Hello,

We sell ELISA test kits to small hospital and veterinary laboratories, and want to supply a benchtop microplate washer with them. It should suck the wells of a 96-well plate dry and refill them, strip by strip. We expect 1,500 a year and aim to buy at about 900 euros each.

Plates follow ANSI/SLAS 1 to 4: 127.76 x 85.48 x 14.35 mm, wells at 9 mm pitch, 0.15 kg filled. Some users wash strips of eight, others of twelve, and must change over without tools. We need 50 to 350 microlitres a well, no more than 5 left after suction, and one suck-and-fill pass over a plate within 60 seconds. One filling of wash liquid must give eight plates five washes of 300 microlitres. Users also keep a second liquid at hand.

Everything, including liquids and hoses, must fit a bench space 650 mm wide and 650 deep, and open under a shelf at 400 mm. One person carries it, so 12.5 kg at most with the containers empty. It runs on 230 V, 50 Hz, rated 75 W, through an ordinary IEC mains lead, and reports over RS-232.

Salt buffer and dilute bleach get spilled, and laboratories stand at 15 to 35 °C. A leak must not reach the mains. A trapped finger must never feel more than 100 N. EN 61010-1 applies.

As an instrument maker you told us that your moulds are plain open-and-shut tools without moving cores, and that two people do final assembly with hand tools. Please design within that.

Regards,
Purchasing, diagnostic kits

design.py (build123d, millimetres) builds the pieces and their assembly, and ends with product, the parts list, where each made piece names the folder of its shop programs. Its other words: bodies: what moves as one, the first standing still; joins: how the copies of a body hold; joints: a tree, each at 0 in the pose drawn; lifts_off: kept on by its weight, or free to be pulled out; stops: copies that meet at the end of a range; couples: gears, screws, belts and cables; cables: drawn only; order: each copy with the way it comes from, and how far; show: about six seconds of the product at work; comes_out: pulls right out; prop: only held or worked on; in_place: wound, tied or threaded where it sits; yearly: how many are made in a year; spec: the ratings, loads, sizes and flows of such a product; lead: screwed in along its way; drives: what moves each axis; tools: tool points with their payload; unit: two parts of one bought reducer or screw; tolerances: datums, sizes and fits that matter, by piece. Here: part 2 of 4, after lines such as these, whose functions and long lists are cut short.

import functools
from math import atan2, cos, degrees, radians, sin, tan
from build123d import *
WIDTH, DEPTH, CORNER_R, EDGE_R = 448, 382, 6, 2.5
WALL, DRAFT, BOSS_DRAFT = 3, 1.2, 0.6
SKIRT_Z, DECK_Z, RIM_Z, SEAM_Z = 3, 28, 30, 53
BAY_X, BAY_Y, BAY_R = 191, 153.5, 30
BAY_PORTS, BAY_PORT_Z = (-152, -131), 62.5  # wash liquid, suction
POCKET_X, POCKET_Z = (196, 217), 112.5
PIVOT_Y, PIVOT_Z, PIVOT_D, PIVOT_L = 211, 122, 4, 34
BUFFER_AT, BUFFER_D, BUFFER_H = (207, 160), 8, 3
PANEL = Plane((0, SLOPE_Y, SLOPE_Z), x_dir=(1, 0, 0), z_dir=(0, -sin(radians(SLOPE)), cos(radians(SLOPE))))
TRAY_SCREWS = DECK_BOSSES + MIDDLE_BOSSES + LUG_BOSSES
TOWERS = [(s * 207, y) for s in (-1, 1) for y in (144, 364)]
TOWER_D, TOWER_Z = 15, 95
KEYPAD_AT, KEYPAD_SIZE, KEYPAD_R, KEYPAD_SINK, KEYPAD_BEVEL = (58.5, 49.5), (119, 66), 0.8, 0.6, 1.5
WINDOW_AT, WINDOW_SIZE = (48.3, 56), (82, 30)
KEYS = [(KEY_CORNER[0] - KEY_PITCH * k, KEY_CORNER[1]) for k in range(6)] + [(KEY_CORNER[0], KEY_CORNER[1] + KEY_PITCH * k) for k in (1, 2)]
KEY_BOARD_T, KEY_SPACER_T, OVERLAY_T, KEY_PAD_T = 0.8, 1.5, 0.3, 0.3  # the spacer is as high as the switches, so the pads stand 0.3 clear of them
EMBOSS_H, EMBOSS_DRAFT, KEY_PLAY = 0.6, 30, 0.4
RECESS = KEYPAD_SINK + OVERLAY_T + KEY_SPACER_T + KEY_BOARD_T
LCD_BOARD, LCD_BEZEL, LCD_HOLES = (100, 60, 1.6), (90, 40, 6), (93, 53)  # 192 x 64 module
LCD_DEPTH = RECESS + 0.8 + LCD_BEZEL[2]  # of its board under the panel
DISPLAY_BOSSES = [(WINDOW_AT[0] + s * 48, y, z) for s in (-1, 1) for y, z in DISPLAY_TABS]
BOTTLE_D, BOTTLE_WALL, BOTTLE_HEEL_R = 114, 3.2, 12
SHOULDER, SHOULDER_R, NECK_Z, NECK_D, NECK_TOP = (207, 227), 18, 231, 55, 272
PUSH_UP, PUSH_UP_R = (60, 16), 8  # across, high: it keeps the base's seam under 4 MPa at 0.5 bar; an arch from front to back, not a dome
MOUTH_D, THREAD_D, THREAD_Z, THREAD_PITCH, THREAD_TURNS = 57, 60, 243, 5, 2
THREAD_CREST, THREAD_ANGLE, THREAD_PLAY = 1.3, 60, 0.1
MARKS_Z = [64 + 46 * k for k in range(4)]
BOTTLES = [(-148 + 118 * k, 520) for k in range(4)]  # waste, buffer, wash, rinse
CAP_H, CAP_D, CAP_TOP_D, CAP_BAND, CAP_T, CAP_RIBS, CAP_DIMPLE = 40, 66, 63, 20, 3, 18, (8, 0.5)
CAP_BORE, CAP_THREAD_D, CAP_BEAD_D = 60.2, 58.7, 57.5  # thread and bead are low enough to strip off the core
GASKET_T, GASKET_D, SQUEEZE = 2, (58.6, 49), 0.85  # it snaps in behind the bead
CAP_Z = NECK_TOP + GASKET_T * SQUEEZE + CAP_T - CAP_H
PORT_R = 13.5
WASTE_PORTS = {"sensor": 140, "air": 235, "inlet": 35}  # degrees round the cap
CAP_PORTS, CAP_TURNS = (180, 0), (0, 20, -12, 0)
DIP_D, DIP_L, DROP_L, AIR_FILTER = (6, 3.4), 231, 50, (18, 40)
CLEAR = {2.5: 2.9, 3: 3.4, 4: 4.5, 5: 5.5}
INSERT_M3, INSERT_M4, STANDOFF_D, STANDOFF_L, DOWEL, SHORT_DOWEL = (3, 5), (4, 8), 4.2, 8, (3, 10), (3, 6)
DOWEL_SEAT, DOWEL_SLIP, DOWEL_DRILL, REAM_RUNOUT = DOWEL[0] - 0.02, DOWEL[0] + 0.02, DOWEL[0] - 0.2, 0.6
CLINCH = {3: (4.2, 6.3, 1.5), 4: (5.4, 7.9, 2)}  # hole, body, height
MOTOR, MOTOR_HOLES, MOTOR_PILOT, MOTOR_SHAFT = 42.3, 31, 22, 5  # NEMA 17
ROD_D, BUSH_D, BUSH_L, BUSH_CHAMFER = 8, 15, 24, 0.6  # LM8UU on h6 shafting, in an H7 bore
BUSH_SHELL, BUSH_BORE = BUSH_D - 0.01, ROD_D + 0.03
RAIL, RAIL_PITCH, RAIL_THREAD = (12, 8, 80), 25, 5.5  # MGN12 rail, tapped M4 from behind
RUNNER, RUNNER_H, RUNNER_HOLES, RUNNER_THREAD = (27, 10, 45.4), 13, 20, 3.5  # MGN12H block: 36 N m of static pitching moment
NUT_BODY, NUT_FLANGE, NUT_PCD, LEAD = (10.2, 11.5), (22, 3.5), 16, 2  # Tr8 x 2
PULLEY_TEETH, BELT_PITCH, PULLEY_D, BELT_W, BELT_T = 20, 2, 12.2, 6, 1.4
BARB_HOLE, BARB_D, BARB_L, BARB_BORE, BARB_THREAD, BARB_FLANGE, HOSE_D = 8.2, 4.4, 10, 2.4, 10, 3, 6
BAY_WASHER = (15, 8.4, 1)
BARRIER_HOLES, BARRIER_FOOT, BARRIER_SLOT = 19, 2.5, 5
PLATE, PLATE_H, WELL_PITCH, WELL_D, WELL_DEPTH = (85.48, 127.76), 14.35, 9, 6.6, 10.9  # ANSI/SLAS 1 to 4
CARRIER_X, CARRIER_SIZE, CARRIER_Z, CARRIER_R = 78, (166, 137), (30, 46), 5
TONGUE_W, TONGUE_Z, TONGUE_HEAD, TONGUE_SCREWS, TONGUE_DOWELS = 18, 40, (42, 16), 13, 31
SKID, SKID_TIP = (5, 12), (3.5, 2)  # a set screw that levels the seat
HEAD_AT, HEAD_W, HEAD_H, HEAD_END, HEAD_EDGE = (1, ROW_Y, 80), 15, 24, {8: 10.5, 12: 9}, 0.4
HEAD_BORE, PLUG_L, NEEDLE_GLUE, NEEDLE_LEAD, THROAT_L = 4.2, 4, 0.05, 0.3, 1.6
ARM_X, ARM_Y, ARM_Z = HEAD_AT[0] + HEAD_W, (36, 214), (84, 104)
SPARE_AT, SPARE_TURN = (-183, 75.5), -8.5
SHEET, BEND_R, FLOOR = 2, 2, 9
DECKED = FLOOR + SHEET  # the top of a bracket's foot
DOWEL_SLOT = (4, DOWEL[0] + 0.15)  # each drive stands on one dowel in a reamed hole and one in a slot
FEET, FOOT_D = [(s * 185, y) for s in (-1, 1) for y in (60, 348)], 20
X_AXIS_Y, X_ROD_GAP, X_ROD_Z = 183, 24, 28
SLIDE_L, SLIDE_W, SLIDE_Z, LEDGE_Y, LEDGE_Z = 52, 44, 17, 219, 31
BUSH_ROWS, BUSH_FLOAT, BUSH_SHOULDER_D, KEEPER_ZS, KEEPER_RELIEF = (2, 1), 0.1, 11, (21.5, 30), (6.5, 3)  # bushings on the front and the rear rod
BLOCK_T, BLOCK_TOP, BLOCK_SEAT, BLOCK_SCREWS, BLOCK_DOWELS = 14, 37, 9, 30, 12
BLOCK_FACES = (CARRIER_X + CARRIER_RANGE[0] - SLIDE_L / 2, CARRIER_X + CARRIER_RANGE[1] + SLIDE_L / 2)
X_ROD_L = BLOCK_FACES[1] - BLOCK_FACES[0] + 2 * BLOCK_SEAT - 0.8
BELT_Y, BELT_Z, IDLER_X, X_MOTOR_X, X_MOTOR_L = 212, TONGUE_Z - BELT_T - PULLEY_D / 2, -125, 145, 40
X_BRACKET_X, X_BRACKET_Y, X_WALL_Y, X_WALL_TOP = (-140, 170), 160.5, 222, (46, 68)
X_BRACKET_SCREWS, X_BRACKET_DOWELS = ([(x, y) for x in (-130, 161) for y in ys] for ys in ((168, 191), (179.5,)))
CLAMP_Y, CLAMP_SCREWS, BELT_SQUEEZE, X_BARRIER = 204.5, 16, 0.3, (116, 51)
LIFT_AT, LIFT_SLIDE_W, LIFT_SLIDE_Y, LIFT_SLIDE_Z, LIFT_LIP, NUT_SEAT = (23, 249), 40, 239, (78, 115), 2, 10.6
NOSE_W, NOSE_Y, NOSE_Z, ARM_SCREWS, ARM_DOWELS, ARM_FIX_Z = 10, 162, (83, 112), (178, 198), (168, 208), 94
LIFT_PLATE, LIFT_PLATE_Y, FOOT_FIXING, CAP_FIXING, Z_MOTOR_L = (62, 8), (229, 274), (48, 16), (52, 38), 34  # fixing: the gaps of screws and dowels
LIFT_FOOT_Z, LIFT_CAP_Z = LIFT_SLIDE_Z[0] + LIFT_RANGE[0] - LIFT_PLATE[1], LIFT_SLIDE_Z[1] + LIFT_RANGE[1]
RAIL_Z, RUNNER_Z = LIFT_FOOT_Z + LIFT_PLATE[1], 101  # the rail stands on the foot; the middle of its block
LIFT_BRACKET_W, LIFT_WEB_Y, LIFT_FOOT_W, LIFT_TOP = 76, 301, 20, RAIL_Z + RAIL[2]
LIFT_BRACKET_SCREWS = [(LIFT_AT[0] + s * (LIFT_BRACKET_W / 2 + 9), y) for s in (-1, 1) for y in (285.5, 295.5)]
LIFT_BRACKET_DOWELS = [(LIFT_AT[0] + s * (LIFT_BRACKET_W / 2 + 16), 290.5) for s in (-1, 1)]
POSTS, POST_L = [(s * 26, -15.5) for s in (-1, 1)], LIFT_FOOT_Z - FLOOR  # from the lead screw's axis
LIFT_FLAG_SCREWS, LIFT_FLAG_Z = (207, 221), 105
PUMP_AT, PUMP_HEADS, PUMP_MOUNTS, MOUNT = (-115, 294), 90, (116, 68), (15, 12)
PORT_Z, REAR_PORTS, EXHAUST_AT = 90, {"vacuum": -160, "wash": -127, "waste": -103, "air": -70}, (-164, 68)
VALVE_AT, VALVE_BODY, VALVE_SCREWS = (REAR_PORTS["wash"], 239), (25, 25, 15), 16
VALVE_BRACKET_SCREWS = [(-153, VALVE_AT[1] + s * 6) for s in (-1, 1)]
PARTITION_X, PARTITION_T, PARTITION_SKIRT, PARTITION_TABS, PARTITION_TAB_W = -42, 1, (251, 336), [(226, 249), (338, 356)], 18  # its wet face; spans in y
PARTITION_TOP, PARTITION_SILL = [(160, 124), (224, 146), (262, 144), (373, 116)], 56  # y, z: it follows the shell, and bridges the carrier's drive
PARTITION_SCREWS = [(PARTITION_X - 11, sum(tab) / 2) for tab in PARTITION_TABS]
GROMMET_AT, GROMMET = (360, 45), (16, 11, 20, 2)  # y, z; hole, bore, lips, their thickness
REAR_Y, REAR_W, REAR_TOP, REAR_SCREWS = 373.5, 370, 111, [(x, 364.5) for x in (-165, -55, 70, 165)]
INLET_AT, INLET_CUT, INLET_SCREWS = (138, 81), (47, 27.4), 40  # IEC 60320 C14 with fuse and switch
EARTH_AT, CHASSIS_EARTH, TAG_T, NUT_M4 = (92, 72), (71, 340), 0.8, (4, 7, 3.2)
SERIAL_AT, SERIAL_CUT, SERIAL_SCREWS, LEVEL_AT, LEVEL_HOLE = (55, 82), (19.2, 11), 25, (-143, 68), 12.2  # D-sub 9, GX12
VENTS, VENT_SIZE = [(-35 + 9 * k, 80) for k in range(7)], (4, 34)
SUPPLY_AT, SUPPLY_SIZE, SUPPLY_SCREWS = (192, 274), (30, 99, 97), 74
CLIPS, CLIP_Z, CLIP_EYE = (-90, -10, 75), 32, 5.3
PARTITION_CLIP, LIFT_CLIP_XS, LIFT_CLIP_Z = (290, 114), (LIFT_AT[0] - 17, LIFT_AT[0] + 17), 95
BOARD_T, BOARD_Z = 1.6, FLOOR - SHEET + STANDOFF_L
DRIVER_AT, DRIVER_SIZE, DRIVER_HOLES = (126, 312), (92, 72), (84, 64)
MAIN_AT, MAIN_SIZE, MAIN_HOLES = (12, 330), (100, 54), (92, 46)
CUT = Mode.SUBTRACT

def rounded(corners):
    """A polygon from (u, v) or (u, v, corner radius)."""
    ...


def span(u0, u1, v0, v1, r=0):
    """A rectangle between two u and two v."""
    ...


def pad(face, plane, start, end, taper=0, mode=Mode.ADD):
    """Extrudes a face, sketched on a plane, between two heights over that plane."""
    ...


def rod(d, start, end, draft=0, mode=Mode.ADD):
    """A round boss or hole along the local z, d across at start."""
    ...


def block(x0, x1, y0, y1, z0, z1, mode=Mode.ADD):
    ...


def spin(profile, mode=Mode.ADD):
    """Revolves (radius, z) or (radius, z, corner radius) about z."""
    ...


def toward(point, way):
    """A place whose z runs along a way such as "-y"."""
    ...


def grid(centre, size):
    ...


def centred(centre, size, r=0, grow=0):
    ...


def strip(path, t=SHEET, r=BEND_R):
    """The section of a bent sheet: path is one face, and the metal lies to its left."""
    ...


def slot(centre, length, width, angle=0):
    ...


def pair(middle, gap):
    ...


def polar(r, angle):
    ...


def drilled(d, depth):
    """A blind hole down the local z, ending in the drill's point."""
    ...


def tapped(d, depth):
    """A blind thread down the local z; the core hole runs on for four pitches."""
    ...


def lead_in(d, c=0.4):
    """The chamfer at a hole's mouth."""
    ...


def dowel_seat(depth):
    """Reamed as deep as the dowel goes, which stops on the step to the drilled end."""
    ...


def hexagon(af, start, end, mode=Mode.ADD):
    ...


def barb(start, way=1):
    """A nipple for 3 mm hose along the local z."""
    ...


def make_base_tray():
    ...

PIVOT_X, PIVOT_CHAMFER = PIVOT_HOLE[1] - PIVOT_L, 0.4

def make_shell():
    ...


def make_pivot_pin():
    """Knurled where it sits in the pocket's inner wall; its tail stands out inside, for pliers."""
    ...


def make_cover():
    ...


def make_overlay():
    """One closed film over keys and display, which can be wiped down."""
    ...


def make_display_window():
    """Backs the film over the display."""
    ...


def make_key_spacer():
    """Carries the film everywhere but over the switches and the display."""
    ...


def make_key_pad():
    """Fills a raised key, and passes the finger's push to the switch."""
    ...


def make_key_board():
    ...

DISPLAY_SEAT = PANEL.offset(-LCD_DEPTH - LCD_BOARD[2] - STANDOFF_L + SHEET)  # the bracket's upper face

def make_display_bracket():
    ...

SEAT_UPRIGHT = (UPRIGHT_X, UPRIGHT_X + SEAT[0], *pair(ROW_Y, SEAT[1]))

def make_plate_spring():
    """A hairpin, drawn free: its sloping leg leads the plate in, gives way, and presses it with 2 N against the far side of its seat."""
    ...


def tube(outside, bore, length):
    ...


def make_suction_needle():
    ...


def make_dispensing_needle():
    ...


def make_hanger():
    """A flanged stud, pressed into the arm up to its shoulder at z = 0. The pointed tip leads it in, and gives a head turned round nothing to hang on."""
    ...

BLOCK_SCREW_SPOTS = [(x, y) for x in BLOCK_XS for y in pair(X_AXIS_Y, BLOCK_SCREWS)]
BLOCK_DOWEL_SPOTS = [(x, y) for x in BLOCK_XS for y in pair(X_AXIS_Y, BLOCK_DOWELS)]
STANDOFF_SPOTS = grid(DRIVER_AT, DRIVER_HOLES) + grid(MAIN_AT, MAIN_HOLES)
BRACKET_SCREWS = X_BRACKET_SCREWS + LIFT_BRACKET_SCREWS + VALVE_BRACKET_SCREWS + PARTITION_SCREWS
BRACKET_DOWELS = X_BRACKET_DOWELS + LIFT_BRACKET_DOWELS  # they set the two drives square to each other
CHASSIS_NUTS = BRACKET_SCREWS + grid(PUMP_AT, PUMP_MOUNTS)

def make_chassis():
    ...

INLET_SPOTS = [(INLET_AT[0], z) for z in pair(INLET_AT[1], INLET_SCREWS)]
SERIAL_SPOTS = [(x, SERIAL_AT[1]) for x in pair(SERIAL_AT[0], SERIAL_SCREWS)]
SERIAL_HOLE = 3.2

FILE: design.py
def make_rear_panel():
    with BuildPart() as panel:
        pad(strip([(REAR_SCREWS[0][1] - 7, FLOOR), (REAR_Y + SHEET, FLOOR), (REAR_Y + SHEET, REAR_TOP + 5)]), Plane.YZ, -REAR_W / 2, REAR_W / 2)
        with BuildSketch(Plane.XZ.offset(-DEPTH)):
            add(rounded([(-REAR_W / 2, 0), (REAR_W / 2, 0), (REAR_W / 2, REAR_TOP, 4), (-REAR_W / 2, REAR_TOP, 4)]))
            add([centred(INLET_AT, INLET_CUT, 1), centred(SERIAL_AT, SERIAL_CUT, 2)], mode=CUT)
            with Locations(*VENTS):
                SlotOverall(VENT_SIZE[1], VENT_SIZE[0], rotation=90, mode=CUT)
            for spots, d in (([(x, PORT_Z) for x in REAR_PORTS.values()] + [EXHAUST_AT], BARB_HOLE), ([LEVEL_AT], LEVEL_HOLE), ([EARTH_AT], 4), (INLET_SPOTS, CLINCH[3][0]), (SERIAL_SPOTS, SERIAL_HOLE)):
                with Locations(*spots):
                    Circle(d / 2, mode=CUT)
        extrude(amount=40, mode=Mode.INTERSECT)
        with Locations(*REAR_SCREWS):
            rod(CLINCH[4][0], FLOOR, DECKED, mode=CUT)
    return panel.part


VALVE_FACE = VALVE_AT[0] - VALVE_BODY[0] / 2


def make_valve_bracket():
    with BuildPart() as bracket:
        pad(strip([(VALVE_FACE - 21, FLOOR), (VALVE_FACE, FLOOR), (VALVE_FACE, PORT_Z + 7)]), Plane.XZ, *pair(-VALVE_AT[1], 26))
        with Locations(*VALVE_BRACKET_SCREWS):
            rod(CLEAR[4], FLOOR, DECKED, mode=CUT)
        with Locations(*[toward((VALVE_FACE, y, PORT_Z), "-x") for y in pair(VALVE_AT[1], VALVE_SCREWS)]):
            rod(CLEAR[3], 0, SHEET, mode=CUT)
    return bracket.part


def make_partition():
    """Walls pump, valve and hoses off from the boards and the mains; its skirt hangs through a drain in the chassis."""
    (front, _), (back, _), dry, knee = PARTITION_TOP[0], PARTITION_TOP[-1], PARTITION_X + PARTITION_T, FLOOR + 4
    a0, (s0, s1) = PARTITION_TABS[0][0], PARTITION_SKIRT
    with BuildPart() as partition:
        pad(rounded([(front, PARTITION_SILL, 2), (a0, PARTITION_SILL, 2), (a0, knee), (s0, knee), (s0, FLOOR - 4, 1), (s1, FLOOR - 4, 1), (s1, knee), (back, knee, 2),
                     *[(y, z, 2) for y, z in PARTITION_TOP[::-1]]]), Plane.YZ, PARTITION_X, dry)
        for y0, y1 in PARTITION_TABS:
            pad(strip([(PARTITION_X - PARTITION_TAB_W, FLOOR), (dry, FLOOR), (dry, knee)], PARTITION_T, PARTITION_T), Plane.XZ, -y0, -y1)
        with Locations(*PARTITION_SCREWS):
            rod(CLEAR[4], FLOOR, DECKED, mode=CUT)
        with Locations(toward((PARTITION_X, *GROMMET_AT), "+x")):
            rod(GROMMET[0], 0, PARTITION_T, mode=CUT)
    return partition.part


# ======== Carrier drive
X_ROD_YS = pair(X_AXIS_Y, X_ROD_GAP)
X_BARRIER_SCREWS = [(X_BARRIER[0], z) for z in pair(X_BARRIER[1], BARRIER_HOLES)]


def make_carrier_bracket():
    (x0, x1), (low, high), step = X_BRACKET_X, X_WALL_TOP, X_BARRIER[0] - 10
    with BuildPart() as bracket:
        pad(strip([(X_BRACKET_Y, FLOOR), (X_WALL_Y + SHEET, FLOOR), (X_WALL_Y + SHEET, high + 5)]), Plane.YZ, x0, x1)
        with BuildSketch(Plane.XZ.offset(-X_WALL_Y - 5)):
            add(rounded([(x0, 0), (x1, 0), (x1, high, 4), (step, high, 4), (step, low, 4), (x0, low, 4)]))
            add(slot((IDLER_X, BELT_Z), 12, 5.2), mode=CUT)  # sets the belt's tension
            for spots, d in (([(X_MOTOR_X, BELT_Z)], MOTOR_PILOT + 0.2), (grid((X_MOTOR_X, BELT_Z), (MOTOR_HOLES, MOTOR_HOLES)), CLEAR[3]), (X_BARRIER_SCREWS, CLINCH[3][0])):
                with Locations(*spots):
                    Circle(d / 2, mode=CUT)
        extrude(amount=80, mode=Mode.INTERSECT)
        for spots, d in ((X_BRACKET_SCREWS + BLOCK_SCREW_SPOTS, CLEAR[4]), (BLOCK_DOWEL_SPOTS + X_BRACKET_DOWELS[1:], DOWEL_SLIP)):
            with Locations(*spots):
                rod(d, FLOOR, DECKED, mode=CUT)
        pad(slot(X_BRACKET_DOWELS[0], *DOWEL_SLOT), Plane.XY, FLOOR, DECKED, mode=CUT)
    return bracket.part


def make_rod_block():
    """Its face at x = 0 takes both rods and stops the slide; it stands on z = 0."""
    top, rods = BLOCK_TOP - DECKED, X_ROD_Z - DECKED
    with BuildPart() as piece:
        block(0, BLOCK_T, -SLIDE_W / 2, SLIDE_W / 2, 0, top)
        with Locations(*[toward((0, y, rods), "-x") for y in pair(0, X_ROD_GAP)]):
            rod(ROD_D, 0, -BLOCK_SEAT, mode=CUT)
            lead_in(ROD_D)
        with Locations(*[toward((0, 0, z - DECKED), "-x") for z in KEEPER_ZS]):  # room for the heads of the keeper's screws
            drilled(*KEEPER_RELIEF)
        with Locations(*[(BLOCK_SEAT / 2, y) for y in pair(0, X_ROD_GAP)]):
            rod(4, rods, top, mode=CUT)
        with Locations(*[toward((BLOCK_T / 2, y, 0), "-z") for y in pair(0, BLOCK_SCREWS)]):
            tapped(4, 7.5)
        with Locations(*[toward((BLOCK_T / 2, y, 0), "-z") for y in pair(0, BLOCK_DOWELS)]):
            dowel_seat(DOWEL[1] - SHEET + 0.2)
    return piece.part


ROD_CHAMFER = 0.6


def make_carrier_rod():
    with BuildPart() as piece:
        rod(ROD_D, 0, X_ROD_L)
        chamfer(piece.edges().filter_by(GeomType.CIRCLE), ROD_CHAMFER)
    return piece.part


SLIDE_Y = pair(X_AXIS_Y, SLIDE_W)
SLIDE_X = (-SLIDE_L / 2, SLIDE_L / 2 - SHEET)  # the keeper makes up its length
BUSH_DEPTHS = [count * BUSH_L + BUSH_FLOAT for count in BUSH_ROWS]
BELT_GROOVE = (*pair(BELT_Y, BELT_W + 0.6), TONGUE_Z - BELT_T + BELT_SQUEEZE)


def make_carrier_slide():
    """Three ball bushings slip into two bores, each up to a shoulder; a ledge behind holds the belt's upper run."""
    with BuildPart() as slide:
        pad(rounded([(SLIDE_Y[0], SLIDE_Z), (SLIDE_Y[1], SLIDE_Z), (SLIDE_Y[1], LEDGE_Z), (LEDGE_Y, LEDGE_Z), (LEDGE_Y, TONGUE_Z), (SLIDE_Y[0], TONGUE_Z)]), Plane.YZ, *SLIDE_X)
        block(-SLIDE_L, SLIDE_L, *BELT_GROOVE, TONGUE_Z, CUT)
        for y, depth in zip(X_ROD_YS, BUSH_DEPTHS):
            with Locations(toward((SLIDE_X[1], y, X_ROD_Z), "+x")):
                rod(BUSH_D, 0, -depth, mode=CUT)
                rod(BUSH_SHOULDER_D, 0, -SLIDE_L, mode=CUT)
                lead_in(BUSH_D)
        with Locations(*[toward((SLIDE_X[1], X_AXIS_Y, z), "+x") for z in KEEPER_ZS]):
            tapped(3, 6)
        with Locations(*[(x, X_AXIS_Y, TONGUE_Z) for x in pair(0, TONGUE_SCREWS)]):
            tapped(3, 7)
        with Locations(*[(x, CLAMP_Y, TONGUE_Z) for x in pair(0, CLAMP_SCREWS)]):
            tapped(3, 5)
        with Locations(*[(x, X_AXIS_Y, TONGUE_Z) for x in pair(0, TONGUE_DOWELS)]):
            dowel_seat(DOWEL[1] / 2)
    return slide.part


def make_bushing_keeper():
    """Shuts the bushings into their bores."""
    with BuildPart() as keeper:
        with BuildSketch(Plane.YZ):
            add(span(*SLIDE_Y, SLIDE_Z, TONGUE_Z - 0.5, 2))
            for spots, d in (([(y, X_ROD_Z) for y in X_ROD_YS], BUSH_SHOULDER_D), ([(X_AXIS_Y, z) for z in KEEPER_ZS], CLEAR[3])):
                with Locations(*spots):
                    Circle(d / 2, mode=CUT)
        extrude(amount=SHEET)
    return keeper.part


def make_belt_clamp():
    """Squeezes the belt's upper run in the slide's groove; its raised tail is the flag of the home sensor."""
    post, flag = SLIDE_L / 2 - 4, X_BARRIER[1] - SHEET / 2
    with BuildPart() as clamp:
        pad(strip([(-15, TONGUE_Z), (post, TONGUE_Z), (post, flag), (X_BARRIER[0] - CARRIER_X + 1, flag)]), Plane.XZ, 5 - CLAMP_Y, 1.5 - LEDGE_Y)
        with Locations(*[(x, CLAMP_Y) for x in pair(0, CLAMP_SCREWS)]):
            rod(CLEAR[3], TONGUE_Z, TONGUE_Z + SHEET, mode=CUT)
    return clamp.part


IDLER_W = 8.5
SPACER = (8, 5.2, X_WALL_Y - BELT_Y - IDLER_W / 2)


def make_idler_spacer():
    return tube(*SPACER)


# ======== Lift drive, about the lead screw's axis
LIFT_PLATE_V = [y - LIFT_AT[1] for y in LIFT_PLATE_Y]
NUT_SCREWS = [polar(NUT_PCD / 2, 45 + 90 * k) for k in range(4)]
NOSE_X = (ARM_X + SHEET - LIFT_AT[0], ARM_X + SHEET + NOSE_W - LIFT_AT[0])
LIFT_BARRIER_X = NOSE_X[1] + SHEET / 2
RUNNER_V = LIFT_PLATE_V[1] - RUNNER_H  # the face of the rail's block
RUNNER_SPOTS = grid((0, RUNNER_Z), (RUNNER_HOLES, RUNNER_HOLES))
RAIL_SCREW_ZS = [RAIL_Z + RAIL[2] / 2 + k * RAIL_PITCH for k in (-1, 0, 1)]
RAIL_DOWELS = [((RAIL[0] + DOWEL[0]) / 2, z) for z in RAIL_SCREW_ZS[::2]]  # the rail's side is laid against them
LIFT_PLATE_ZS = [z + LIFT_PLATE[1] / 2 for z in (LIFT_FOOT_Z, LIFT_CAP_Z)]
LIFT_SCREW_SPOTS, LIFT_DOWEL_SPOTS = ([(x, z) for z, gap in zip(LIFT_PLATE_ZS, gaps) for x in pair(0, gap)] for gaps in zip(FOOT_FIXING, CAP_FIXING))


def lift_foot_outline():
    return span(*pair(0, LIFT_PLATE[0]), *LIFT_PLATE_V)


def lift_cap_outline():
    """A fork, into which the nut and the rail's block rise."""
    (x0, x1), (front, back), gap, bight = pair(0, LIFT_PLATE[0]), LIFT_PLATE_V, RUNNER[0] / 2 + 1, -NUT_FLANGE[0] / 2 - 1
    return rounded([(x0, front), (x1, front), (x1, back), (gap, back), (gap, bight, 8.5), (-gap, bight, 8.5), (-gap, back), (x0, back)])


def lift_plate(outline, screws, dowels):
    """What foot and cap share: screws and dowels in the rear edge."""
    thick = LIFT_PLATE[1]
    pad(outline, Plane.XY, 0, thick)
    with Locations(*[toward((x, LIFT_PLATE_V[1], thick / 2), "+y") for x in pair(0, screws)]):
        tapped(4, 9.5)
    with Locations(*[toward((x, LIFT_PLATE_V[1], thick / 2), "+y") for x in pair(0, dowels)]):
        dowel_seat(DOWEL[1] - SHEET)


MOTOR_COUNTERBORE = (6, 3.5)


def make_lift_foot():
    with BuildPart() as foot:
        lift_plate(lift_foot_outline(), *FOOT_FIXING)
        with Locations((0, 0, LIFT_PLATE[1])):
            Hole((MOTOR_PILOT + 0.1) / 2)
            with GridLocations(MOTOR_HOLES, MOTOR_HOLES, 2, 2):
                CounterBoreHole(CLEAR[3] / 2, MOTOR_COUNTERBORE[0] / 2, MOTOR_COUNTERBORE[1])
            with Locations(*POSTS):
                Hole(2)
    return foot.part


def make_lift_cap():
    with BuildPart() as cap:
        lift_plate(lift_cap_outline(), *CAP_FIXING)
        with Locations(*[toward((x, LIFT_PLATE_V[0], LIFT_PLATE[1] / 2), "-y") for x in pair(LIFT_BARRIER_X, BARRIER_HOLES)]):
            tapped(3, 4.5)
    return cap.part


def lift_slide_profile():
    (low, high), tip, front, back = LIFT_SLIDE_Z, NOSE_Y - LIFT_AT[1], LIFT_SLIDE_Y - LIFT_AT[1], RUNNER_V + LIFT_LIP
    return rounded([(tip, NOSE_Z[0], 1), (front - 10, NOSE_Z[0], 9), (front, low), (back, low), (back, high), (front, high), (front - 10, NOSE_Z[1], 9), (tip, NOSE_Z[1], 1)])


def make_lift_slide():
    """Screwed to the rail's block, with a lip along its side. The nut finds the screw's axis in a wide seat before it is tightened; the nose carries arm and flag."""
    (low, high), (x0, x1), front = LIFT_SLIDE_Z, pair(0, LIFT_SLIDE_W), LIFT_SLIDE_Y - LIFT_AT[1]
    with BuildPart() as slide:
        pad(lift_slide_profile(), Plane.YZ, x0, x1)
        for side, nose in zip((x0, x1), NOSE_X):
            block(side, nose, NOSE_Y - LIFT_AT[1], front, low, high, CUT)
        block(x0, RUNNER[0] / 2, RUNNER_V, RUNNER_V + LIFT_LIP, low, high, CUT)
        with Locations((0, 0, high)):
            Hole(NUT_SEAT / 2)
            lead_in(NUT_SEAT)
            with Locations(*NUT_SCREWS):
                tapped(3, 7.5)
        with Locations(*[toward((x, front, z), "+y") for x, z in RUNNER_SPOTS]):
            rod(CLEAR[3], 0, RUNNER_V - front, mode=CUT)
        with Locations(*[toward((NOSE_X[0], y - LIFT_AT[1], z), "-x") for ys, z in ((ARM_SCREWS, ARM_FIX_Z), (LIFT_FLAG_SCREWS, LIFT_FLAG_Z)) for y in ys]):
            rod(3, 0, -NOSE_W, mode=CUT)
        with Locations(*[toward((NOSE_X[0], y - LIFT_AT[1], ARM_FIX_Z), "-x") for y in ARM_DOWELS]):
            dowel_seat(DOWEL[1] - SHEET)
    return slide.part


def make_lift_flag():
    (y0, y1), top = (LIFT_FLAG_SCREWS[0] - 5, LIFT_PLATE_Y[0] - BARRIER_FOOT - 1), LIFT_CAP_Z + LIFT_PLATE[1] / 2 - 1
    with BuildPart() as flag:
        with BuildSketch(Plane.YZ):
            add(rounded([(y0, LIFT_FLAG_Z - 5, 1.5), (y1, LIFT_FLAG_Z - 5, 1.5), (y1, top, 1), (y1 - 8, top, 1), (y1 - 8, LIFT_FLAG_Z + 5, 1.5), (y0, LIFT_FLAG_Z + 5, 1.5)]))
            with Locations(*[(y, LIFT_FLAG_Z) for y in LIFT_FLAG_SCREWS]):
                Circle(CLEAR[3] / 2, mode=CUT)
        extrude(amount=SHEET)
    return flag.part


def make_lift_bracket():
    """An upright channel whose webs end in two feet."""
    half, face, top = LIFT_BRACKET_W / 2, LIFT_PLATE_Y[1], LIFT_TOP
    bent, knee = face + SHEET + BEND_R, FLOOR + SHEET + BEND_R
    with BuildPart() as bracket:
        pad(strip([(-half, LIFT_WEB_Y), (-half, face), (half, face), (half, LIFT_WEB_Y)]), Plane.XY, knee + 3, top)
        pad(rounded([(face + 16, top), (LIFT_WEB_Y, LIFT_FOOT_Z), (LIFT_WEB_Y, top)]), Plane.YZ, -half, half, mode=CUT)
        for foot in ([(half - SHEET, knee + 3), (half - SHEET, FLOOR), (half + LIFT_FOOT_W, FLOOR)], [(-half - LIFT_FOOT_W, FLOOR), (SHEET - half, FLOOR), (SHEET - half, knee + 3)]):
            pad(strip(foot), Plane.XZ, -bent - SHEET, -LIFT_WEB_Y)
        for spots, d in ((LIFT_BRACKET_SCREWS, CLEAR[4]), (LIFT_BRACKET_DOWELS[1:], DOWEL_SLIP)):
            with Locations(*[(x - LIFT_AT[0], y) for x, y in spots]):
                rod(d, FLOOR, DECKED, mode=CUT)
        pad(Pos(-LIFT_AT[0], 0) * slot(LIFT_BRACKET_DOWELS[0], *DOWEL_SLOT), Plane.XY, FLOOR, DECKED, mode=CUT)
        for spots, d in ((LIFT_SCREW_SPOTS + [(0, z) for z in RAIL_SCREW_ZS], CLEAR[4]), (LIFT_DOWEL_SPOTS, DOWEL_SLIP), (RAIL_DOWELS, DOWEL_SEAT)):
            with Locations(*[toward((x, face, z), "+y") for x, z in spots]):
                rod(d, 0, SHEET, mode=CUT)
    return bracket.part


# ======== Boards
def bare_board(size, holes):
    with BuildPart() as board:
        with BuildSketch():
            RectangleRounded(*size, 2)
            with GridLocations(*holes, 2, 2):
                Circle(1.6, mode=CUT)
        extrude(amount=BOARD_T)
    return board.part


def make_driver_board():
    return bare_board(DRIVER_SIZE, DRIVER_HOLES)


def make_main_board():
    return bare_board(MAIN_SIZE, MAIN_HOLES)


# ======== Bottles
def bottle_profile(axis, top):
    """Half the section, from x = axis outward."""
    r, neck, mouth = BOTTLE_D / 2, NECK_D / 2, MOUTH_D / 2
    collar = [(neck, NECK_Z - 1), (neck + 2.5, NECK_Z + 1.5), (neck + 2.5, NECK_Z + 4), (mouth, NECK_Z + 5.5)]
    return [(axis, 0), (r, 0, BOTTLE_HEEL_R), (r, SHOULDER[0] + 5, SHOULDER_R), (neck, SHOULDER[1], 3), *collar, (mouth, top), (axis, top)]


def thread_turn(z, root, crest):
    """One turn of a trapezoidal thread between two diameters, with a drafted crest, from height z on the x axis."""
    half = THREAD_CREST / 2
    foot = half + abs(crest - root) / 2 * tan(radians(THREAD_ANGLE / 2))
    with BuildPart() as turn:
        with BuildLine():
            Helix(THREAD_PITCH, THREAD_PITCH, crest / 2, center=(0, 0, z))
        with BuildSketch(Plane.XZ):
            add(rounded([(root / 2, z - foot), (crest / 2, z - half), (crest / 2 - 0.03, z + half), (root / 2, z + foot)]))
        sweep(is_frenet=True)
    return turn.part


def push_up(body, wall):
    """Presses the arch into the base: of the outside, or with wall = BOTTLE_WALL of the room."""
    half, rise = PUSH_UP[0] / 2, PUSH_UP[1]
    radius = (half ** 2 + rise ** 2) / (2 * rise)
    with Locations(toward((0, 0, rise - radius), "+y")):
        rod(2 * (radius + wall), -BOTTLE_D, BOTTLE_D, mode=CUT)
    fillet(body.faces().filter_by(GeomType.CYLINDER).sort_by(Axis.Z)[0].edges(), PUSH_UP_R - wall)


def bottle_outside():
    with BuildPart() as outside:
        spin(bottle_profile(0, NECK_TOP))
        push_up(outside, 0)
        for k in range(THREAD_TURNS):
            add(thread_turn(THREAD_Z + k * THREAD_PITCH, MOUTH_D - 1, THREAD_D))
        with BuildPart():
            for z in MARKS_Z:
                spin([(BOTTLE_D / 2 - 1, z - 0.8), (BOTTLE_D / 2 + 0.35, z - 0.4), (BOTTLE_D / 2 + 0.35, z + 0.4), (BOTTLE_D / 2 - 1, z + 0.8)])
            block(-9, 9, -BOTTLE_D, 0, 0, NECK_Z, Mode.INTERSECT)
    return outside.part


def make_bottle():
    with BuildPart() as bottle:
        add(bottle_outside())
        with BuildPart(mode=CUT) as room:
            with BuildSketch(Plane.XZ):
                add(rounded(bottle_profile(-BOTTLE_WALL, NECK_TOP + BOTTLE_WALL)))
                offset(amount=-BOTTLE_WALL)
            revolve(axis=Axis.Z)
            push_up(room, BOTTLE_WALL)
    return bottle.part


CAP_FLANK = (THREAD_D - CAP_THREAD_D) / 2 * tan(radians(THREAD_ANGLE / 2))  # the height over which the two threads' flanks meet
CAP_THREAD_Z = THREAD_Z - CAP_Z - THREAD_CREST - CAP_FLANK - THREAD_PLAY


@functools.cache
def cap_outside():
    r, (dimple, deep) = CAP_D / 2, CAP_DIMPLE
    with BuildPart() as outside:
        spin([(0, 0), (r + 0.9, 0), (r + 0.85, 2), (r, 2.8), (r - 0.25, CAP_BAND), (r - 0.9, CAP_BAND + 0.8), (CAP_TOP_D / 2, CAP_H, 2.5),
              (dimple / 2, CAP_H), (dimple / 2 - 1.5, CAP_H - deep), (1.1, CAP_H - deep), (1, CAP_H), (0, CAP_H)])  # the gate's pip stands in a dimple
        with PolarLocations(r - 0.1, CAP_RIBS):
            rod(1.9, 1, CAP_BAND - 3, -1)
    return outside.part


@functools.cache
def cap_room():
    """The core: a thread, and under the roof a bead that keeps the gasket."""
    bore, bead, groove, roof = CAP_BORE / 2, CAP_BEAD_D / 2, GASKET_D[0] / 2 + 0.1, CAP_H - CAP_T
    under = roof - GASKET_T
    with BuildPart() as room:
        spin([(0, 0), (bore + 0.9, 0), (bore + 0.22, 0.8), (bore, CAP_BAND - 2), (groove + 0.2, CAP_BAND + 1), (groove, under - 2.4),
              (bead + 0.02, under - 1.1), (bead, under - 0.7), (groove + 0.04, under), (groove, roof), (0, roof)])
        for k in range(THREAD_TURNS):
            add(thread_turn(CAP_THREAD_Z + k * THREAD_PITCH, CAP_BORE + 1, CAP_THREAD_D), mode=CUT)
    return room.part


def cap(ports):
    with BuildPart() as piece:
        add(cap_outside())
        add(cap_room(), mode=CUT)
        for angle in ports:
            with Locations((*polar(PORT_R, angle), CAP_H)):
                Hole(BARB_HOLE / 2)
    return piece.part


def make_plain_cap():
    return cap([])


def make_ported_cap():
    return cap(CAP_PORTS)


def make_waste_cap():
    return cap(WASTE_PORTS.values())


def make_cap_gasket():
    return tube(*GASKET_D, GASKET_T)


def make_dip_tube():
    return tube(*DIP_D, DIP_L)


def make_drop_tube():  # takes the inflow down past the cap's outlet, or carries the air filter
    return tube(*DIP_D, DROP_L)


# ======== Bought parts
def shank(d, length):
    spin([(0, 0), (d / 2, 0), (d / 2, 0.12 * d - length), (0.38 * d, -length), (0, -length)])


def make_pan_screw(d, length):
    head, height = {2.5: (5, 2.1), 3: (5.6, 2.4), 4: (8, 3.1)}[d]
    with BuildPart() as screw:
        shank(d, length)
        spin([(0, 0), (head / 2, 0), (head / 2, height * 0.45), (head * 0.3, height), (0, height)])
        for a, b in ((0.25, 0.06), (0.06, 0.25)):
            block(-a * head, a * head, -b * head, b * head, height * 0.45, height, CUT)
    return screw.part


def make_cap_screw(d, length):
    head, key = {3: (5.5, 2.5), 4: (7, 3), 5: (8.5, 4)}[d]
    with BuildPart() as screw:
        shank(d, length)
        spin([(0, 0), (head / 2, 0), (head / 2, d * 0.9), (head / 2 - d * 0.1, d), (0, d)])
        hexagon(key, d * 0.45, d, CUT)
    return screw.part


def make_set_screw(d, length):
    with BuildPart() as screw:
        shank(d, length)
        hexagon(d / 2, -length * 0.4, 0, CUT)
    return screw.part


def make_nut(d, af, height):
    with BuildPart() as nut:
        hexagon(af, 0, height)
        rod(d, 0, height, mode=CUT)
    return nut.part


def make_lock_nut():
    with BuildPart() as nut:
        add(make_nut(5, 8, 4.7))
        spin([(2.5, 4.7), (3.75, 4.7), (3.2, 6.2), (2.5, 6.2)])
    return nut.part


def make_clinch_nut(d):
    hole, body, height = CLINCH[d]
    with BuildPart() as nut:
        rod(hole, 0, -0.9)
        rod(body, 0, height)
        Hole(d / 2)
    return nut.part


def make_hex_post(d, af, length, stud, bore, depth):
    """Its stud runs down from z = 0; the other end is tapped."""
    with BuildPart() as post:
        hexagon(af, 0, length)
        shank(d, stud)
        rod(bore, length, length - depth, mode=CUT)
    return post.part


def make_skid_screw():
    with BuildPart() as screw:
        add(make_set_screw(*SKID))
        rod(SKID_TIP[0], -SKID[1], -SKID[1] - SKID_TIP[1])
        fillet(screw.edges().sort_by(Axis.Z)[0], 0.8)
    return screw.part


def make_insert(d, length):
    with BuildPart() as insert:
        rod(d + 1, 0, -length)
        rod(d, 0, -length, mode=CUT)
    return insert.part


def make_pin(d, length):
    with BuildPart() as pin:
        rod(d, 0, length)
        chamfer(pin.edges().filter_by(GeomType.CIRCLE), d / 10)
    return pin.part


def make_bushing():
    with BuildPart() as bushing:
        rod(BUSH_SHELL, 0, BUSH_L)
        chamfer(bushing.edges().filter_by(GeomType.CIRCLE), BUSH_CHAMFER)
        Hole(BUSH_BORE / 2)
    return bushing.part

def make_lift_rail():
    """Its back lies on y = 0, and it stands on z = 0; the ball tracks are left out."""
    with BuildPart() as rail:
        block(*pair(0, RAIL[0]), -RAIL[1], 0, 0, RAIL[2])
        with Locations(*[toward((0, 0, z - RAIL_Z), "+y") for z in RAIL_SCREW_ZS]):
            rod(4, 0, -RAIL_THREAD, mode=CUT)
    return rail.part


def make_lift_runner():
    """The rail's block, about its middle; the rail's back is y = 0."""
    with BuildPart() as runner:
        block(*pair(0, RUNNER[0]), -RUNNER_H, RUNNER[1] - RUNNER_H, *pair(0, RUNNER[2]))
        block(*pair(0, RAIL[0] + 0.06), -RAIL[1] - 0.03, 0, *pair(0, RUNNER[2]), CUT)
        with Locations(*[toward((x, -RUNNER_H, z - RUNNER_Z), "-y") for x, z in RUNNER_SPOTS]):
            rod(3, 0, -RUNNER_THREAD, mode=CUT)
    return runner.part


def make_grommet():
    """Its groove takes the sheet from z = 0 up."""
    (hole, bore, lips), lip = (d / 2 for d in GROMMET[:3]), GROMMET[3]
    with BuildPart() as grommet:
        spin([(bore, -lip, 0.8), (lips, -lip, 1.5), (lips, 0), (hole, 0), (hole, PARTITION_T), (lips, PARTITION_T), (lips, PARTITION_T + lip, 1.5), (bore, PARTITION_T + lip, 0.8)])
    return grommet.part


def make_buffer():
    with BuildPart() as buffer:
        spin([(0, 0), (BUFFER_D / 2, 0), (BUFFER_D * 0.42, -BUFFER_H), (0, -BUFFER_H)])
    return buffer.part


def make_foot():
    high = FLOOR - SHEET
    with BuildPart() as foot:
        spin([(2.2, high), (2.2, 4), (4.6, 4), (4.6, 0), (FOOT_D / 2 - 1.5, 0, 1), (FOOT_D / 2, high)])
    return foot.part


def make_stepper(length, bore):
    """NEMA 17 case behind its face at z = 0."""
    with BuildPart() as motor:
        block(*pair(0, MOTOR), *pair(0, MOTOR), -length, 0)
        chamfer(motor.edges().filter_by(Axis.Z), 4)
        rod(MOTOR_PILOT, 0, 2)
        block(-8, 8, MOTOR / 2, MOTOR / 2 + 6, 2 - length, 11 - length)  # keyed socket
        rod(bore + 0.1, 2, 3 - length, mode=CUT)
        with GridLocations(MOTOR_HOLES, MOTOR_HOLES, 2, 2):
            rod(3, 0, -5.5, mode=CUT)
    return motor.part


def make_carrier_rotor():
    with BuildPart() as rotor:
        rod(MOTOR_SHAFT, 3.1 - X_MOTOR_L, 24)
        block(-3, 3, MOTOR_SHAFT / 2 - 0.5, 3, 8, 24, CUT)
    return rotor.part


LEAD_SCREW_L = LIFT_CAP_Z + LIFT_PLATE[1] - LIFT_FOOT_Z


def make_lead_screw():
    with BuildPart() as screw:
        rod(ROD_D, 3.1 - Z_MOTOR_L, LEAD_SCREW_L)
        chamfer(screw.edges().sort_by(Axis.Z)[-1], 1)
    return screw.part


def make_lead_nut():
    with BuildPart() as nut:
        rod(NUT_BODY[0], 0, -NUT_BODY[1])
        rod(NUT_FLANGE[0], 0, NUT_FLANGE[1])
        Hole(ROD_D / 2 + 0.05)
        with Locations(*NUT_SCREWS):
            rod(3.5, 0, NUT_FLANGE[1], mode=CUT)
    return nut.part


PULLEY_SCREW_Z = 7.3


def make_pulley():
    """z = 0 is the belt's middle."""
    with BuildPart() as pulley:
        spin([(MOTOR_SHAFT / 2, -5), (8, -5), (8, -3.6), (PULLEY_D / 2, -3.6), (PULLEY_D / 2, 3.6), (8, 3.6), (8, 11), (MOTOR_SHAFT / 2, 11)])
        with Locations(toward((0, 0, PULLEY_SCREW_Z), "+y")):
            rod(3, 0, 9, mode=CUT)
    return pulley.part


def make_idler_wheel():
    half = IDLER_W / 2 - 0.1
    with BuildPart() as wheel:
        spin([(4.3, -half), (9, -half), (9, -3.3), (PULLEY_D / 2, -3.3), (PULLEY_D / 2, 3.3), (9, 3.3), (9, half), (4.3, half)])
    return wheel.part


def make_belt():
    gap = X_MOTOR_X - IDLER_X
    with BuildPart() as belt:
        with BuildSketch():
            SlotCenterToCenter(gap, PULLEY_D + 2 * BELT_T)
            SlotCenterToCenter(gap, PULLEY_D, mode=CUT)
        extrude(amount=BELT_W / 2, both=True)
    return belt.part


def make_light_barrier():
    """Stands on z = 0; a flag passes along y between its two posts."""
    with BuildPart() as barrier:
        pad(span(-12.5, 12.5, -3.2, 3.2, 2), Plane.XY, 0, BARRIER_FOOT)
        for side in (-1, 1):
            block(side * BARRIER_SLOT / 2, side * 6.5, -3.2, 3.2, BARRIER_FOOT, 11)
        with Locations(*[(x, 0) for x in pair(0, BARRIER_HOLES)]):
            rod(3.2, 0, BARRIER_FOOT, mode=CUT)
    return barrier.part


PUMP_PORT_Z, PUMP_HEAD = PORT_Z - FLOOR - MOUNT[1], 46


def make_pump():
    """A motor between two diaphragm heads, on a foot plate; each head has a barb behind and a threaded port in front."""
    with BuildPart() as pump:
        pad(centred((0, 0), PUMP_MOUNTS, 6, 7), Plane.XY, 0, 3)
        with Locations(toward((0, 0, 32), "+x")):
            rod(56, -PUMP_HEADS / 2, PUMP_HEADS / 2)
        for x in pair(0, PUMP_HEADS):
            pad(centred((x, 0), (PUMP_HEAD - 4, PUMP_HEAD - 2), 6), Plane.XY, 3, PUMP_PORT_Z - 8)
            pad(centred((x, 0), (PUMP_HEAD, PUMP_HEAD), 8), Plane.XY, PUMP_PORT_Z - 8, PUMP_PORT_Z + 8)
            with Locations(toward((x, 0, PUMP_PORT_Z), "+y")):
                barb(PUMP_HEAD / 2)
                Hole(BARB_BORE / 2)
                rod(8, -PUMP_HEAD / 2, 7 - PUMP_HEAD / 2, mode=CUT)
            with Locations((x, 0)):
                rod(4, 0, 8, mode=CUT)
        with Locations(*grid((0, 0), PUMP_MOUNTS)):
            rod(CLEAR[4], 0, 3, mode=CUT)
    return pump.part


def make_silencer():
    with BuildPart() as silencer:
        rod(8, 0, -5.5)
        hexagon(12, 0, 3)
        rod(11, 3, 16, -6)
        rod(4, -5.5, 13, mode=CUT)
    return silencer.part


ELBOW_Z, ELBOW_ARM = 9, 5


def make_exhaust_elbow():
    """It swivels on its thread; the barb points along -x."""
    with BuildPart() as elbow:
        rod(8, 0, -5.5)
        hexagon(12, 0, 3)
        block(-ELBOW_ARM, 4, -4, 4, 3, ELBOW_Z + 4)
        with Locations(toward((0, 0, ELBOW_Z), "-x")):
            barb(ELBOW_ARM)
            rod(BARB_BORE, 0, ELBOW_ARM + BARB_L, mode=CUT)
        rod(4, -5.5, ELBOW_Z + 2, mode=CUT)
    return elbow.part


def make_hose_clip():
    """A spring band with two ears; the wall of the hose, which it squeezes onto the barb, is drawn with it."""
    with BuildPart() as clip:
        rod(HOSE_D + 1, 0, 4)
        for x in (-1.5, 1.5):
            block(x - 0.25, x + 0.25, 0, HOSE_D, 0, 4)
        rod(BARB_D, 0, 4, mode=CUT)
    return clip.part


def make_rubber_mount():
    with BuildPart() as mount:
        rod(MOUNT[0], 0, MOUNT[1])
        rod(4, 0, -6)
        rod(4, MOUNT[1], MOUNT[1] - 6, mode=CUT)
    return mount.part


def make_valve():
    """Its passage runs along y through the origin; the coil stands above, out of a leak's way."""
    a, b, c = (v / 2 for v in VALVE_BODY)
    with BuildPart() as valve:
        block(-a, a, -b, b, -c, c)
        rod(23, c, c + 32)
        with Locations(toward((0, 0, 0), "+y"), toward((0, 0, 0), "-y")):
            barb(b)
            rod(BARB_BORE, 0, b + BARB_L, mode=CUT)
        with Locations(*[toward((-a, y, 0), "-x") for y in pair(0, VALVE_SCREWS)]):
            rod(3, 0, -6, mode=CUT)
    return valve.part


def make_bulkhead_barb():
    """Its flange bears on z = 0."""
    with BuildPart() as fitting:
        hexagon(12, 0, BARB_FLANGE)
        rod(8, 0, -BARB_THREAD)
        barb(BARB_FLANGE)
        barb(-BARB_THREAD, -1)
        Hole(BARB_BORE / 2)
    return fitting.part


TRIM_BODY, BLEED = 16, 0.5


def make_trim_valve(bleed=0):
    """An air port with a relief valve for pressure or vacuum, set by a screw with a lock nut. A bleed hole opposite the screw lets the pressure go when the pump stops."""
    with BuildPart() as valve:
        block(-7, 7, -7, 7, 0, TRIM_BODY)
        rod(8, 0, -BARB_THREAD)
        barb(TRIM_BODY)
        barb(-BARB_THREAD, -1)
        with Locations(toward((0, 0, TRIM_BODY - 5), "+x")):
            rod(9, 7, 10)
            rod(5, 10, 16)
            rod(10, 16, 21)
        if bleed:
            with Locations(toward((0, 0, TRIM_BODY / 2), "-x")):
                rod(bleed, 0, 8, mode=CUT)
        Hole(BARB_BORE / 2)
    return valve.part


def make_head_barb():
    with BuildPart() as fitting:
        hexagon(7, 0, 2)
        rod(5, 0, -3.5)
        barb(2)
        Hole(BARB_BORE / 2)
    return fitting.part


def make_head_plug():
    with BuildPart() as plug:
        shank(5, PLUG_L)
        hexagon(2, -1.5, 0, CUT)
    return plug.part


def make_foot_filter():
    with BuildPart() as strainer:
        rod(12, 0, -14)
        barb(0)
        Hole(BARB_BORE / 2)
    return strainer.part


def make_air_filter():
    """A water-repellent cartridge: it holds back mist and foam, and shuts when liquid reaches it."""
    with BuildPart() as cartridge:
        spin([(0, 0), (AIR_FILTER[0] / 2, 0, 2), (AIR_FILTER[0] / 2, -AIR_FILTER[1], 2), (0, -AIR_FILTER[1])])
        barb(0)
        rod(BARB_BORE, BARB_L, 2 - AIR_FILTER[1], mode=CUT)
    return cartridge.part


FLOAT_THREAD = 13


def make_float_switch():
    """Its collar bears on the cap's underside at z = 0."""
    with BuildPart() as switch:
        spin([(0, FLOAT_THREAD), (4, FLOAT_THREAD), (4, 0), (6.5, 0), (6.5, -3), (3.5, -3), (3.5, -58), (9, -58, 2), (9, -76, 2), (3.5, -76), (3.5, -82), (0, -82)])
    return switch.part


def make_supply():
    """Stands on its long side; the terminal strip faces the rear."""
    a, b, c = SUPPLY_SIZE
    with BuildPart() as supply:
        block(-a / 2, a / 2, -b / 2, b / 2, 0, c)
        block(-a / 2, 0, b / 2 - 12, b / 2, 22, 78, CUT)
        with Locations(*[(0, y) for y in pair(0, SUPPLY_SCREWS)]):
            rod(3, 0, 4, mode=CUT)
    return supply.part


INLET_DEPTH = 28


def make_mains_inlet():
    """C14 socket, fuse drawer and rocker in one flange, which bears on z = 0."""
    with BuildPart() as inlet:
        pad(centred((0, 0), (58, 32), 4), Plane.XY, 0, 2.5)
        pad(slot((0, 0), INLET_SCREWS + 9, 14, 90), Plane.XY, 0, 2.5)
        pad(centred((0, 0), INLET_CUT, 1, -0.2), Plane.XY, 0, -INLET_DEPTH)
        pad(rounded([(-21, -12, 2), (-9, -12), (-5, -7), (-5, 7), (-9, 12), (-21, 12, 2)]), Plane.XY, 2.5, -14, mode=CUT)
        for x, y in ((-15, -7), (-15, 7), (-11, 0)):
            block(x - 2, x + 2, y - 1, y + 1, -14, -1)
        block(-2, 6, -12, 12, 2.5, 3.5)
        block(10, 21, -9, 9, 2.5, 6)
        with Locations(*[(0, y) for y in pair(0, INLET_SCREWS)]):
            rod(CLEAR[3], 0, 2.5, mode=CUT)
    return inlet.part


def make_serial_socket():
    with BuildPart() as socket:
        pad(centred((0, 0), (SERIAL_SCREWS + 6, 12.5), 1.5), Plane.XY, 0, 1)
        pad(centred((0, 0), SERIAL_CUT, 2, -0.3), Plane.XY, 0, -9)
        pad(rounded([(-7.3, -4, 2), (7.3, -4, 2), (8.6, 4, 2), (-8.6, 4, 2)]), Plane.XY, 1, 7)
        with Locations(*[(x, 0) for x in pair(0, SERIAL_SCREWS)]):
            rod(SERIAL_HOLE, 0, 1, mode=CUT)
    return socket.part


LEVEL_PLUG = 24


def make_level_socket():
    """GX12 socket with its plug screwed on."""
    with BuildPart() as socket:
        spin([(0, -10), (6, -10), (6, 0), (7.5, 0), (7.5, 10), (5.5, 11), (5, LEVEL_PLUG), (0, LEVEL_PLUG)])
    return socket.part


def make_cable_clip():
    with BuildPart() as clip:
        block(-6, 6, -9, 9, 0, 1.5)
        pad(span(-7.5, 7.5, 1, 10.5, 2), Plane.YZ, -3, 3)
        pad(span(-6, 6, 1.5, 9.2, 1), Plane.YZ, -3, 3, mode=CUT)
    return clip.part


LCD_PLUG = (0, 12, 9)


def make_display():
    """z = 0 is the front of its board; the keyed header is behind."""
    with BuildPart() as display:
        pad(centred((0, 0), LCD_BOARD, 1), Plane.XY, -LCD_BOARD[2], 0)
        pad(centred((0, 0), LCD_BEZEL, 1), Plane.XY, 0, LCD_BEZEL[2])
        pad(centred(LCD_PLUG[:2], (33, 9)), Plane.XY, -LCD_BOARD[2], -LCD_BOARD[2] - LCD_PLUG[2])
        with GridLocations(*LCD_HOLES, 2, 2):
            Hole(1.6)
    return display.part


def make_microplate():
    """A skirted frame with 8 x 12 flat-bottomed wells."""
    with BuildPart() as plate:
        with BuildSketch():
            RectangleRounded(*PLATE, 3.2)
        extrude(amount=3.5)
        for inset, height, mode in ((1.2, PLATE_H, Mode.ADD), (2.4, PLATE_H - 1.2, CUT)):  # the corner at well A1 is cut off
            a, b = PLATE[0] / 2 - inset, PLATE[1] / 2 - inset
            pad(rounded([(7 - a, -b), (a, -b, 1), (a, b, 1), (-a, b, 1), (-a, 7 - b)]), Plane.XY, 0, height, mode=mode)
        for size, ribs in (((1.2, 7), (7 * WELL_PITCH - 5, PLATE[1] - 10)), ((5, 1.2), (PLATE[0] - 8, 6 * WELL_PITCH))):  # a stacked plate stands on these
            for spot in grid((0, 0), ribs):
                pad(centred(spot, size), Plane.XY, PLATE_H - 1, PLATE_H + 0.3)
        with GridLocations(WELL_PITCH, WELL_PITCH, 8, 12):
            rod(WELL_D + 1.6, PLATE_H - WELL_DEPTH - 1, PLATE_H + 0.3)
            rod(WELL_D, PLATE_H - WELL_DEPTH, PLATE_H + 0.3, mode=CUT)
    return plate.part


# ======== Places
UNDER = FLOOR - SHEET
HEAD = Location(HEAD_AT)
SPARE = Location((*SPARE_AT, DECK_Z + HEAD_H), (0, 0, SPARE_TURN)) * Location((HEAD_W / 2, 0, 0), (0, 180, 0))
HEADS = ((HEAD, 8), (SPARE, 12))
SLIDE = Location((CARRIER_X, 0, 0))
PLATE_X = SEAT_UPRIGHT[1] - PLATE[0] / 2
X_MOTOR = toward((X_MOTOR_X, X_WALL_Y + SHEET, BELT_Z), "-y")
PULLEY = toward((X_MOTOR_X, BELT_Y, BELT_Z), "-y")
X_SENSOR = toward((X_BARRIER[0], X_WALL_Y, X_BARRIER[1]), "-y") * Rot(0, 0, 90)
Z_MOTOR = Location((*LIFT_AT, LIFT_FOOT_Z), (0, 0, -90))
Z_SENSOR = toward((LIFT_AT[0] + LIFT_BARRIER_X, LIFT_PLATE_Y[0], LIFT_PLATE_ZS[1]), "-y")
PUMP = Location((*PUMP_AT, FLOOR + MOUNT[1]))
DISPLAY = PANEL.offset(-LCD_DEPTH).location * Pos(*WINDOW_AT)
CAPS = [Location((x, y, CAP_Z), (0, 0, turn)) for (x, y), turn in zip(BOTTLES, CAP_TURNS)]
SEAL_T = 1
SEALED = CAP_H + SEAL_T * SQUEEZE
CAP_FITTINGS = [cap_at * Pos(*polar(PORT_R, angle), SEALED) for cap_at, angles in zip(CAPS, ([WASTE_PORTS["inlet"], WASTE_PORTS["air"]], CAP_PORTS, CAP_PORTS)) for angle in angles]
FLOAT = CAPS[0] * Pos(*polar(PORT_R, WASTE_PORTS["sensor"]), CAP_H - CAP_T - SEAL_T * SQUEEZE)
DIP_TOP, *DROP_TOPS = (CAP_FITTINGS[k] * Pos(0, 0, -BARB_THREAD - 1) for k in (4, 0, 2, 3))  # wash outlet; waste inlet, trap outlet, trap inlet
BAY_LEAN = tan(radians(DRAFT))
BAY_FITTINGS = [Location((x, BAY_Y + (BAY_PORT_Z - SEAM_Z) * BAY_LEAN, BAY_PORT_Z), (90 - DRAFT, 0, 0)) * Pos(0, 0, BAY_WASHER[2]) for x in BAY_PORTS]
REAR_FITTINGS = {name: toward((x, REAR_Y + SHEET, z), "+y") for name, (x, z) in {**{name: (x, PORT_Z) for name, x in REAR_PORTS.items()}, "exhaust": EXHAUST_AT}.items()}
EXHAUST, INTAKE = (PUMP * toward((x, -PUMP_HEAD / 2, PUMP_PORT_Z), "-y") for x in pair(0, PUMP_HEADS))
HOSE_CLIPS = [*[p * toward((0, 0, -BARB_THREAD - 2), "-z") for p in (*BAY_FITTINGS, REAR_FITTINGS["wash"], REAR_FITTINGS["waste"])],
              *[toward((VALVE_AT[0], y, PORT_Z), way) for y, way in zip(pair(VALVE_AT[1], VALVE_BODY[1] + 4), ("-y", "+y"))]]
CLIP_PLACES = [*[toward((x, REAR_Y, CLIP_Z), "-y") for x in CLIPS], toward((PARTITION_X, *PARTITION_CLIP), "-x") * Rot(0, 0, 90),
               *[toward((x, LIFT_PLATE_Y[1] + SHEET, LIFT_CLIP_Z), "+y") * Rot(0, 0, 90) for x in LIFT_CLIP_XS]]
REAR_STUD, CHASSIS_STUD = toward((EARTH_AT[0], REAR_Y, EARTH_AT[1]), "-y"), Location((*CHASSIS_EARTH, FLOOR))
UNDER_NUT = TAG_T + NUT_M4[2]  # the inlet's earth core has a nut of its own


def on_rear(at, out=0):
    return toward((at[0], REAR_Y + SHEET + out, at[1]), "+y")


def head_barb(head, row):
    return head * toward((0, row["barb"], row["bore"][1]), "-x")


def behind(places, depth):
    """Where a nut sits on the far side of a wall."""
    return [p * toward((0, 0, -depth), "-z") for p in places]


if __name__ == "__main__":
    m4x6, m4x8, m4x10, m3x6 = make_pan_screw(4, 6), make_pan_screw(4, 8), make_pan_screw(4, 10), make_pan_screw(3, 6)
    cap_m3x6, cap_m3x8, cap_m3x10, cap_m3x12 = (make_cap_screw(3, length) for length in (6, 8, 10, 12))
    dowel, short_dowel, bushing, standoff = make_pin(*DOWEL), make_pin(*SHORT_DOWEL), make_bushing(), tube(STANDOFF_D, 3, STANDOFF_L)
    fitting, fitting_nut, seal, insert = make_bulkhead_barb(), make_nut(8, 12, 6), tube(13, 8, SEAL_T), make_insert(*INSERT_M4)
    barrier, bottle, rod_block, carrier_rod, key_pad = make_light_barrier(), make_bottle(), make_rod_block(), make_carrier_rod(), make_key_pad()
    suction, dispensing, plug, nipple, spring = make_suction_needle(), make_dispensing_needle(), make_head_plug(), make_head_barb(), make_plate_spring()
    clinch_m3, clinch_m4, hanger = make_clinch_nut(3), make_clinch_nut(4), make_hanger()
    assembly = Compound(children=[
        Location() * make_chassis(),  # Chassis-1
        *[toward((*p, UNDER), "-z") * clinch_m4 for p in CHASSIS_NUTS],  # Chassis nut
        *[Location((*p, FLOOR)) * clinch_m4 for p in FEET],  # Foot nut
        *[Location(p) * make_foot() for p in FEET],  # Foot
        *[toward((*p, 4), "-z") * m4x8 for p in FEET],  # Foot screw
        *[Location((*p, UNDER)) * standoff for p in STANDOFF_SPOTS],  # Board standoff
        *[Location((*p, UNDER)) * short_dowel for p in BRACKET_DOWELS],  # Bracket dowel
        Location() * make_base_tray(),  # Base tray-1
        *[toward((*p, FLOOR), "-z") * insert for p in TRAY_SCREWS],  # Tray insert
        *[toward((*p, UNDER), "-z") * m4x8 for p in TRAY_SCREWS],  # Tray screw
        Location() * make_shell(),  # Shell-1
        *[toward((*p, TOWER_Z), "-z") * insert for p in TOWERS],  # Shell insert
        *[toward((*p, TOWER_Z - WALL), "-z") * m4x10 for p in TOWERS],  # Shell screw
        Location() * make_cover(),  # Cover-1
        *[toward((s * PIVOT_X, PIVOT_Y, PIVOT_Z), way) * make_pivot_pin() for s, way in ((-1, "-x"), (1, "+x"))],  # Pivot pin
        *[toward((s * BUFFER_AT[0], BUFFER_AT[1], POCKET_Z), "-z") * make_buffer() for s in (-1, 1)],  # Buffer

        PANEL.offset(-RECESS).location * make_key_board(),  # Key board-1
        PANEL.offset(KEY_BOARD_T - RECESS).location * make_key_spacer(),  # Key spacer-1
        *[PANEL.location * Pos(*p, EMBOSS_H - KEY_PAD_T - OVERLAY_T - KEYPAD_SINK) * key_pad for p in KEYS],  # Key pad
        PANEL.offset(KEY_BOARD_T - RECESS).location * make_display_window(),  # Display window-1
        PANEL.offset(-OVERLAY_T - KEYPAD_SINK).location * make_overlay(),  # Overlay-1
        DISPLAY * make_display(),  # Display-1
        Location() * make_display_bracket(),  # Display bracket-1
        *[DISPLAY_SEAT.location * Pos(*p, -SHEET) * standoff for p in grid(WINDOW_AT, LCD_HOLES)],  # Display standoff
        *[DISPLAY * Pos(*p) * m3x6 for p in grid((0, 0), LCD_HOLES)],  # Display screw
        *[toward(p, "-z") * make_insert(*INSERT_M3) for p in DISPLAY_BOSSES],  # Display insert
        *[toward((x, y, z - SHEET), "-z") * m3x6 for x, y, z in DISPLAY_BOSSES],  # Display bracket screw

        Location() * make_carrier_bracket(),  # Carrier bracket-1
        *[Location((*p, FLOOR + PARTITION_T if p in PARTITION_SCREWS else DECKED)) * m4x6 for p in BRACKET_SCREWS],  # Bracket screw
        *[toward((x, X_WALL_Y + SHEET, z), "+y") * clinch_m3 for x, z in X_BARRIER_SCREWS],  # Barrier nut
        *[Location((x, X_AXIS_Y, DECKED), (0, 0, turn)) * rod_block for x, turn in zip(BLOCK_FACES, (180, 0))],  # Rod block
        *[toward((*p, FLOOR), "-z") * m4x8 for p in BLOCK_SCREW_SPOTS],  # Block screw
        *[Location((*p, FLOOR + 0.2)) * dowel for p in BLOCK_DOWEL_SPOTS],  # Block dowel
        *[toward((BLOCK_FACES[1] + BLOCK_SEAT, y, X_ROD_Z), "-x") * carrier_rod for y in X_ROD_YS],  # Carrier rod
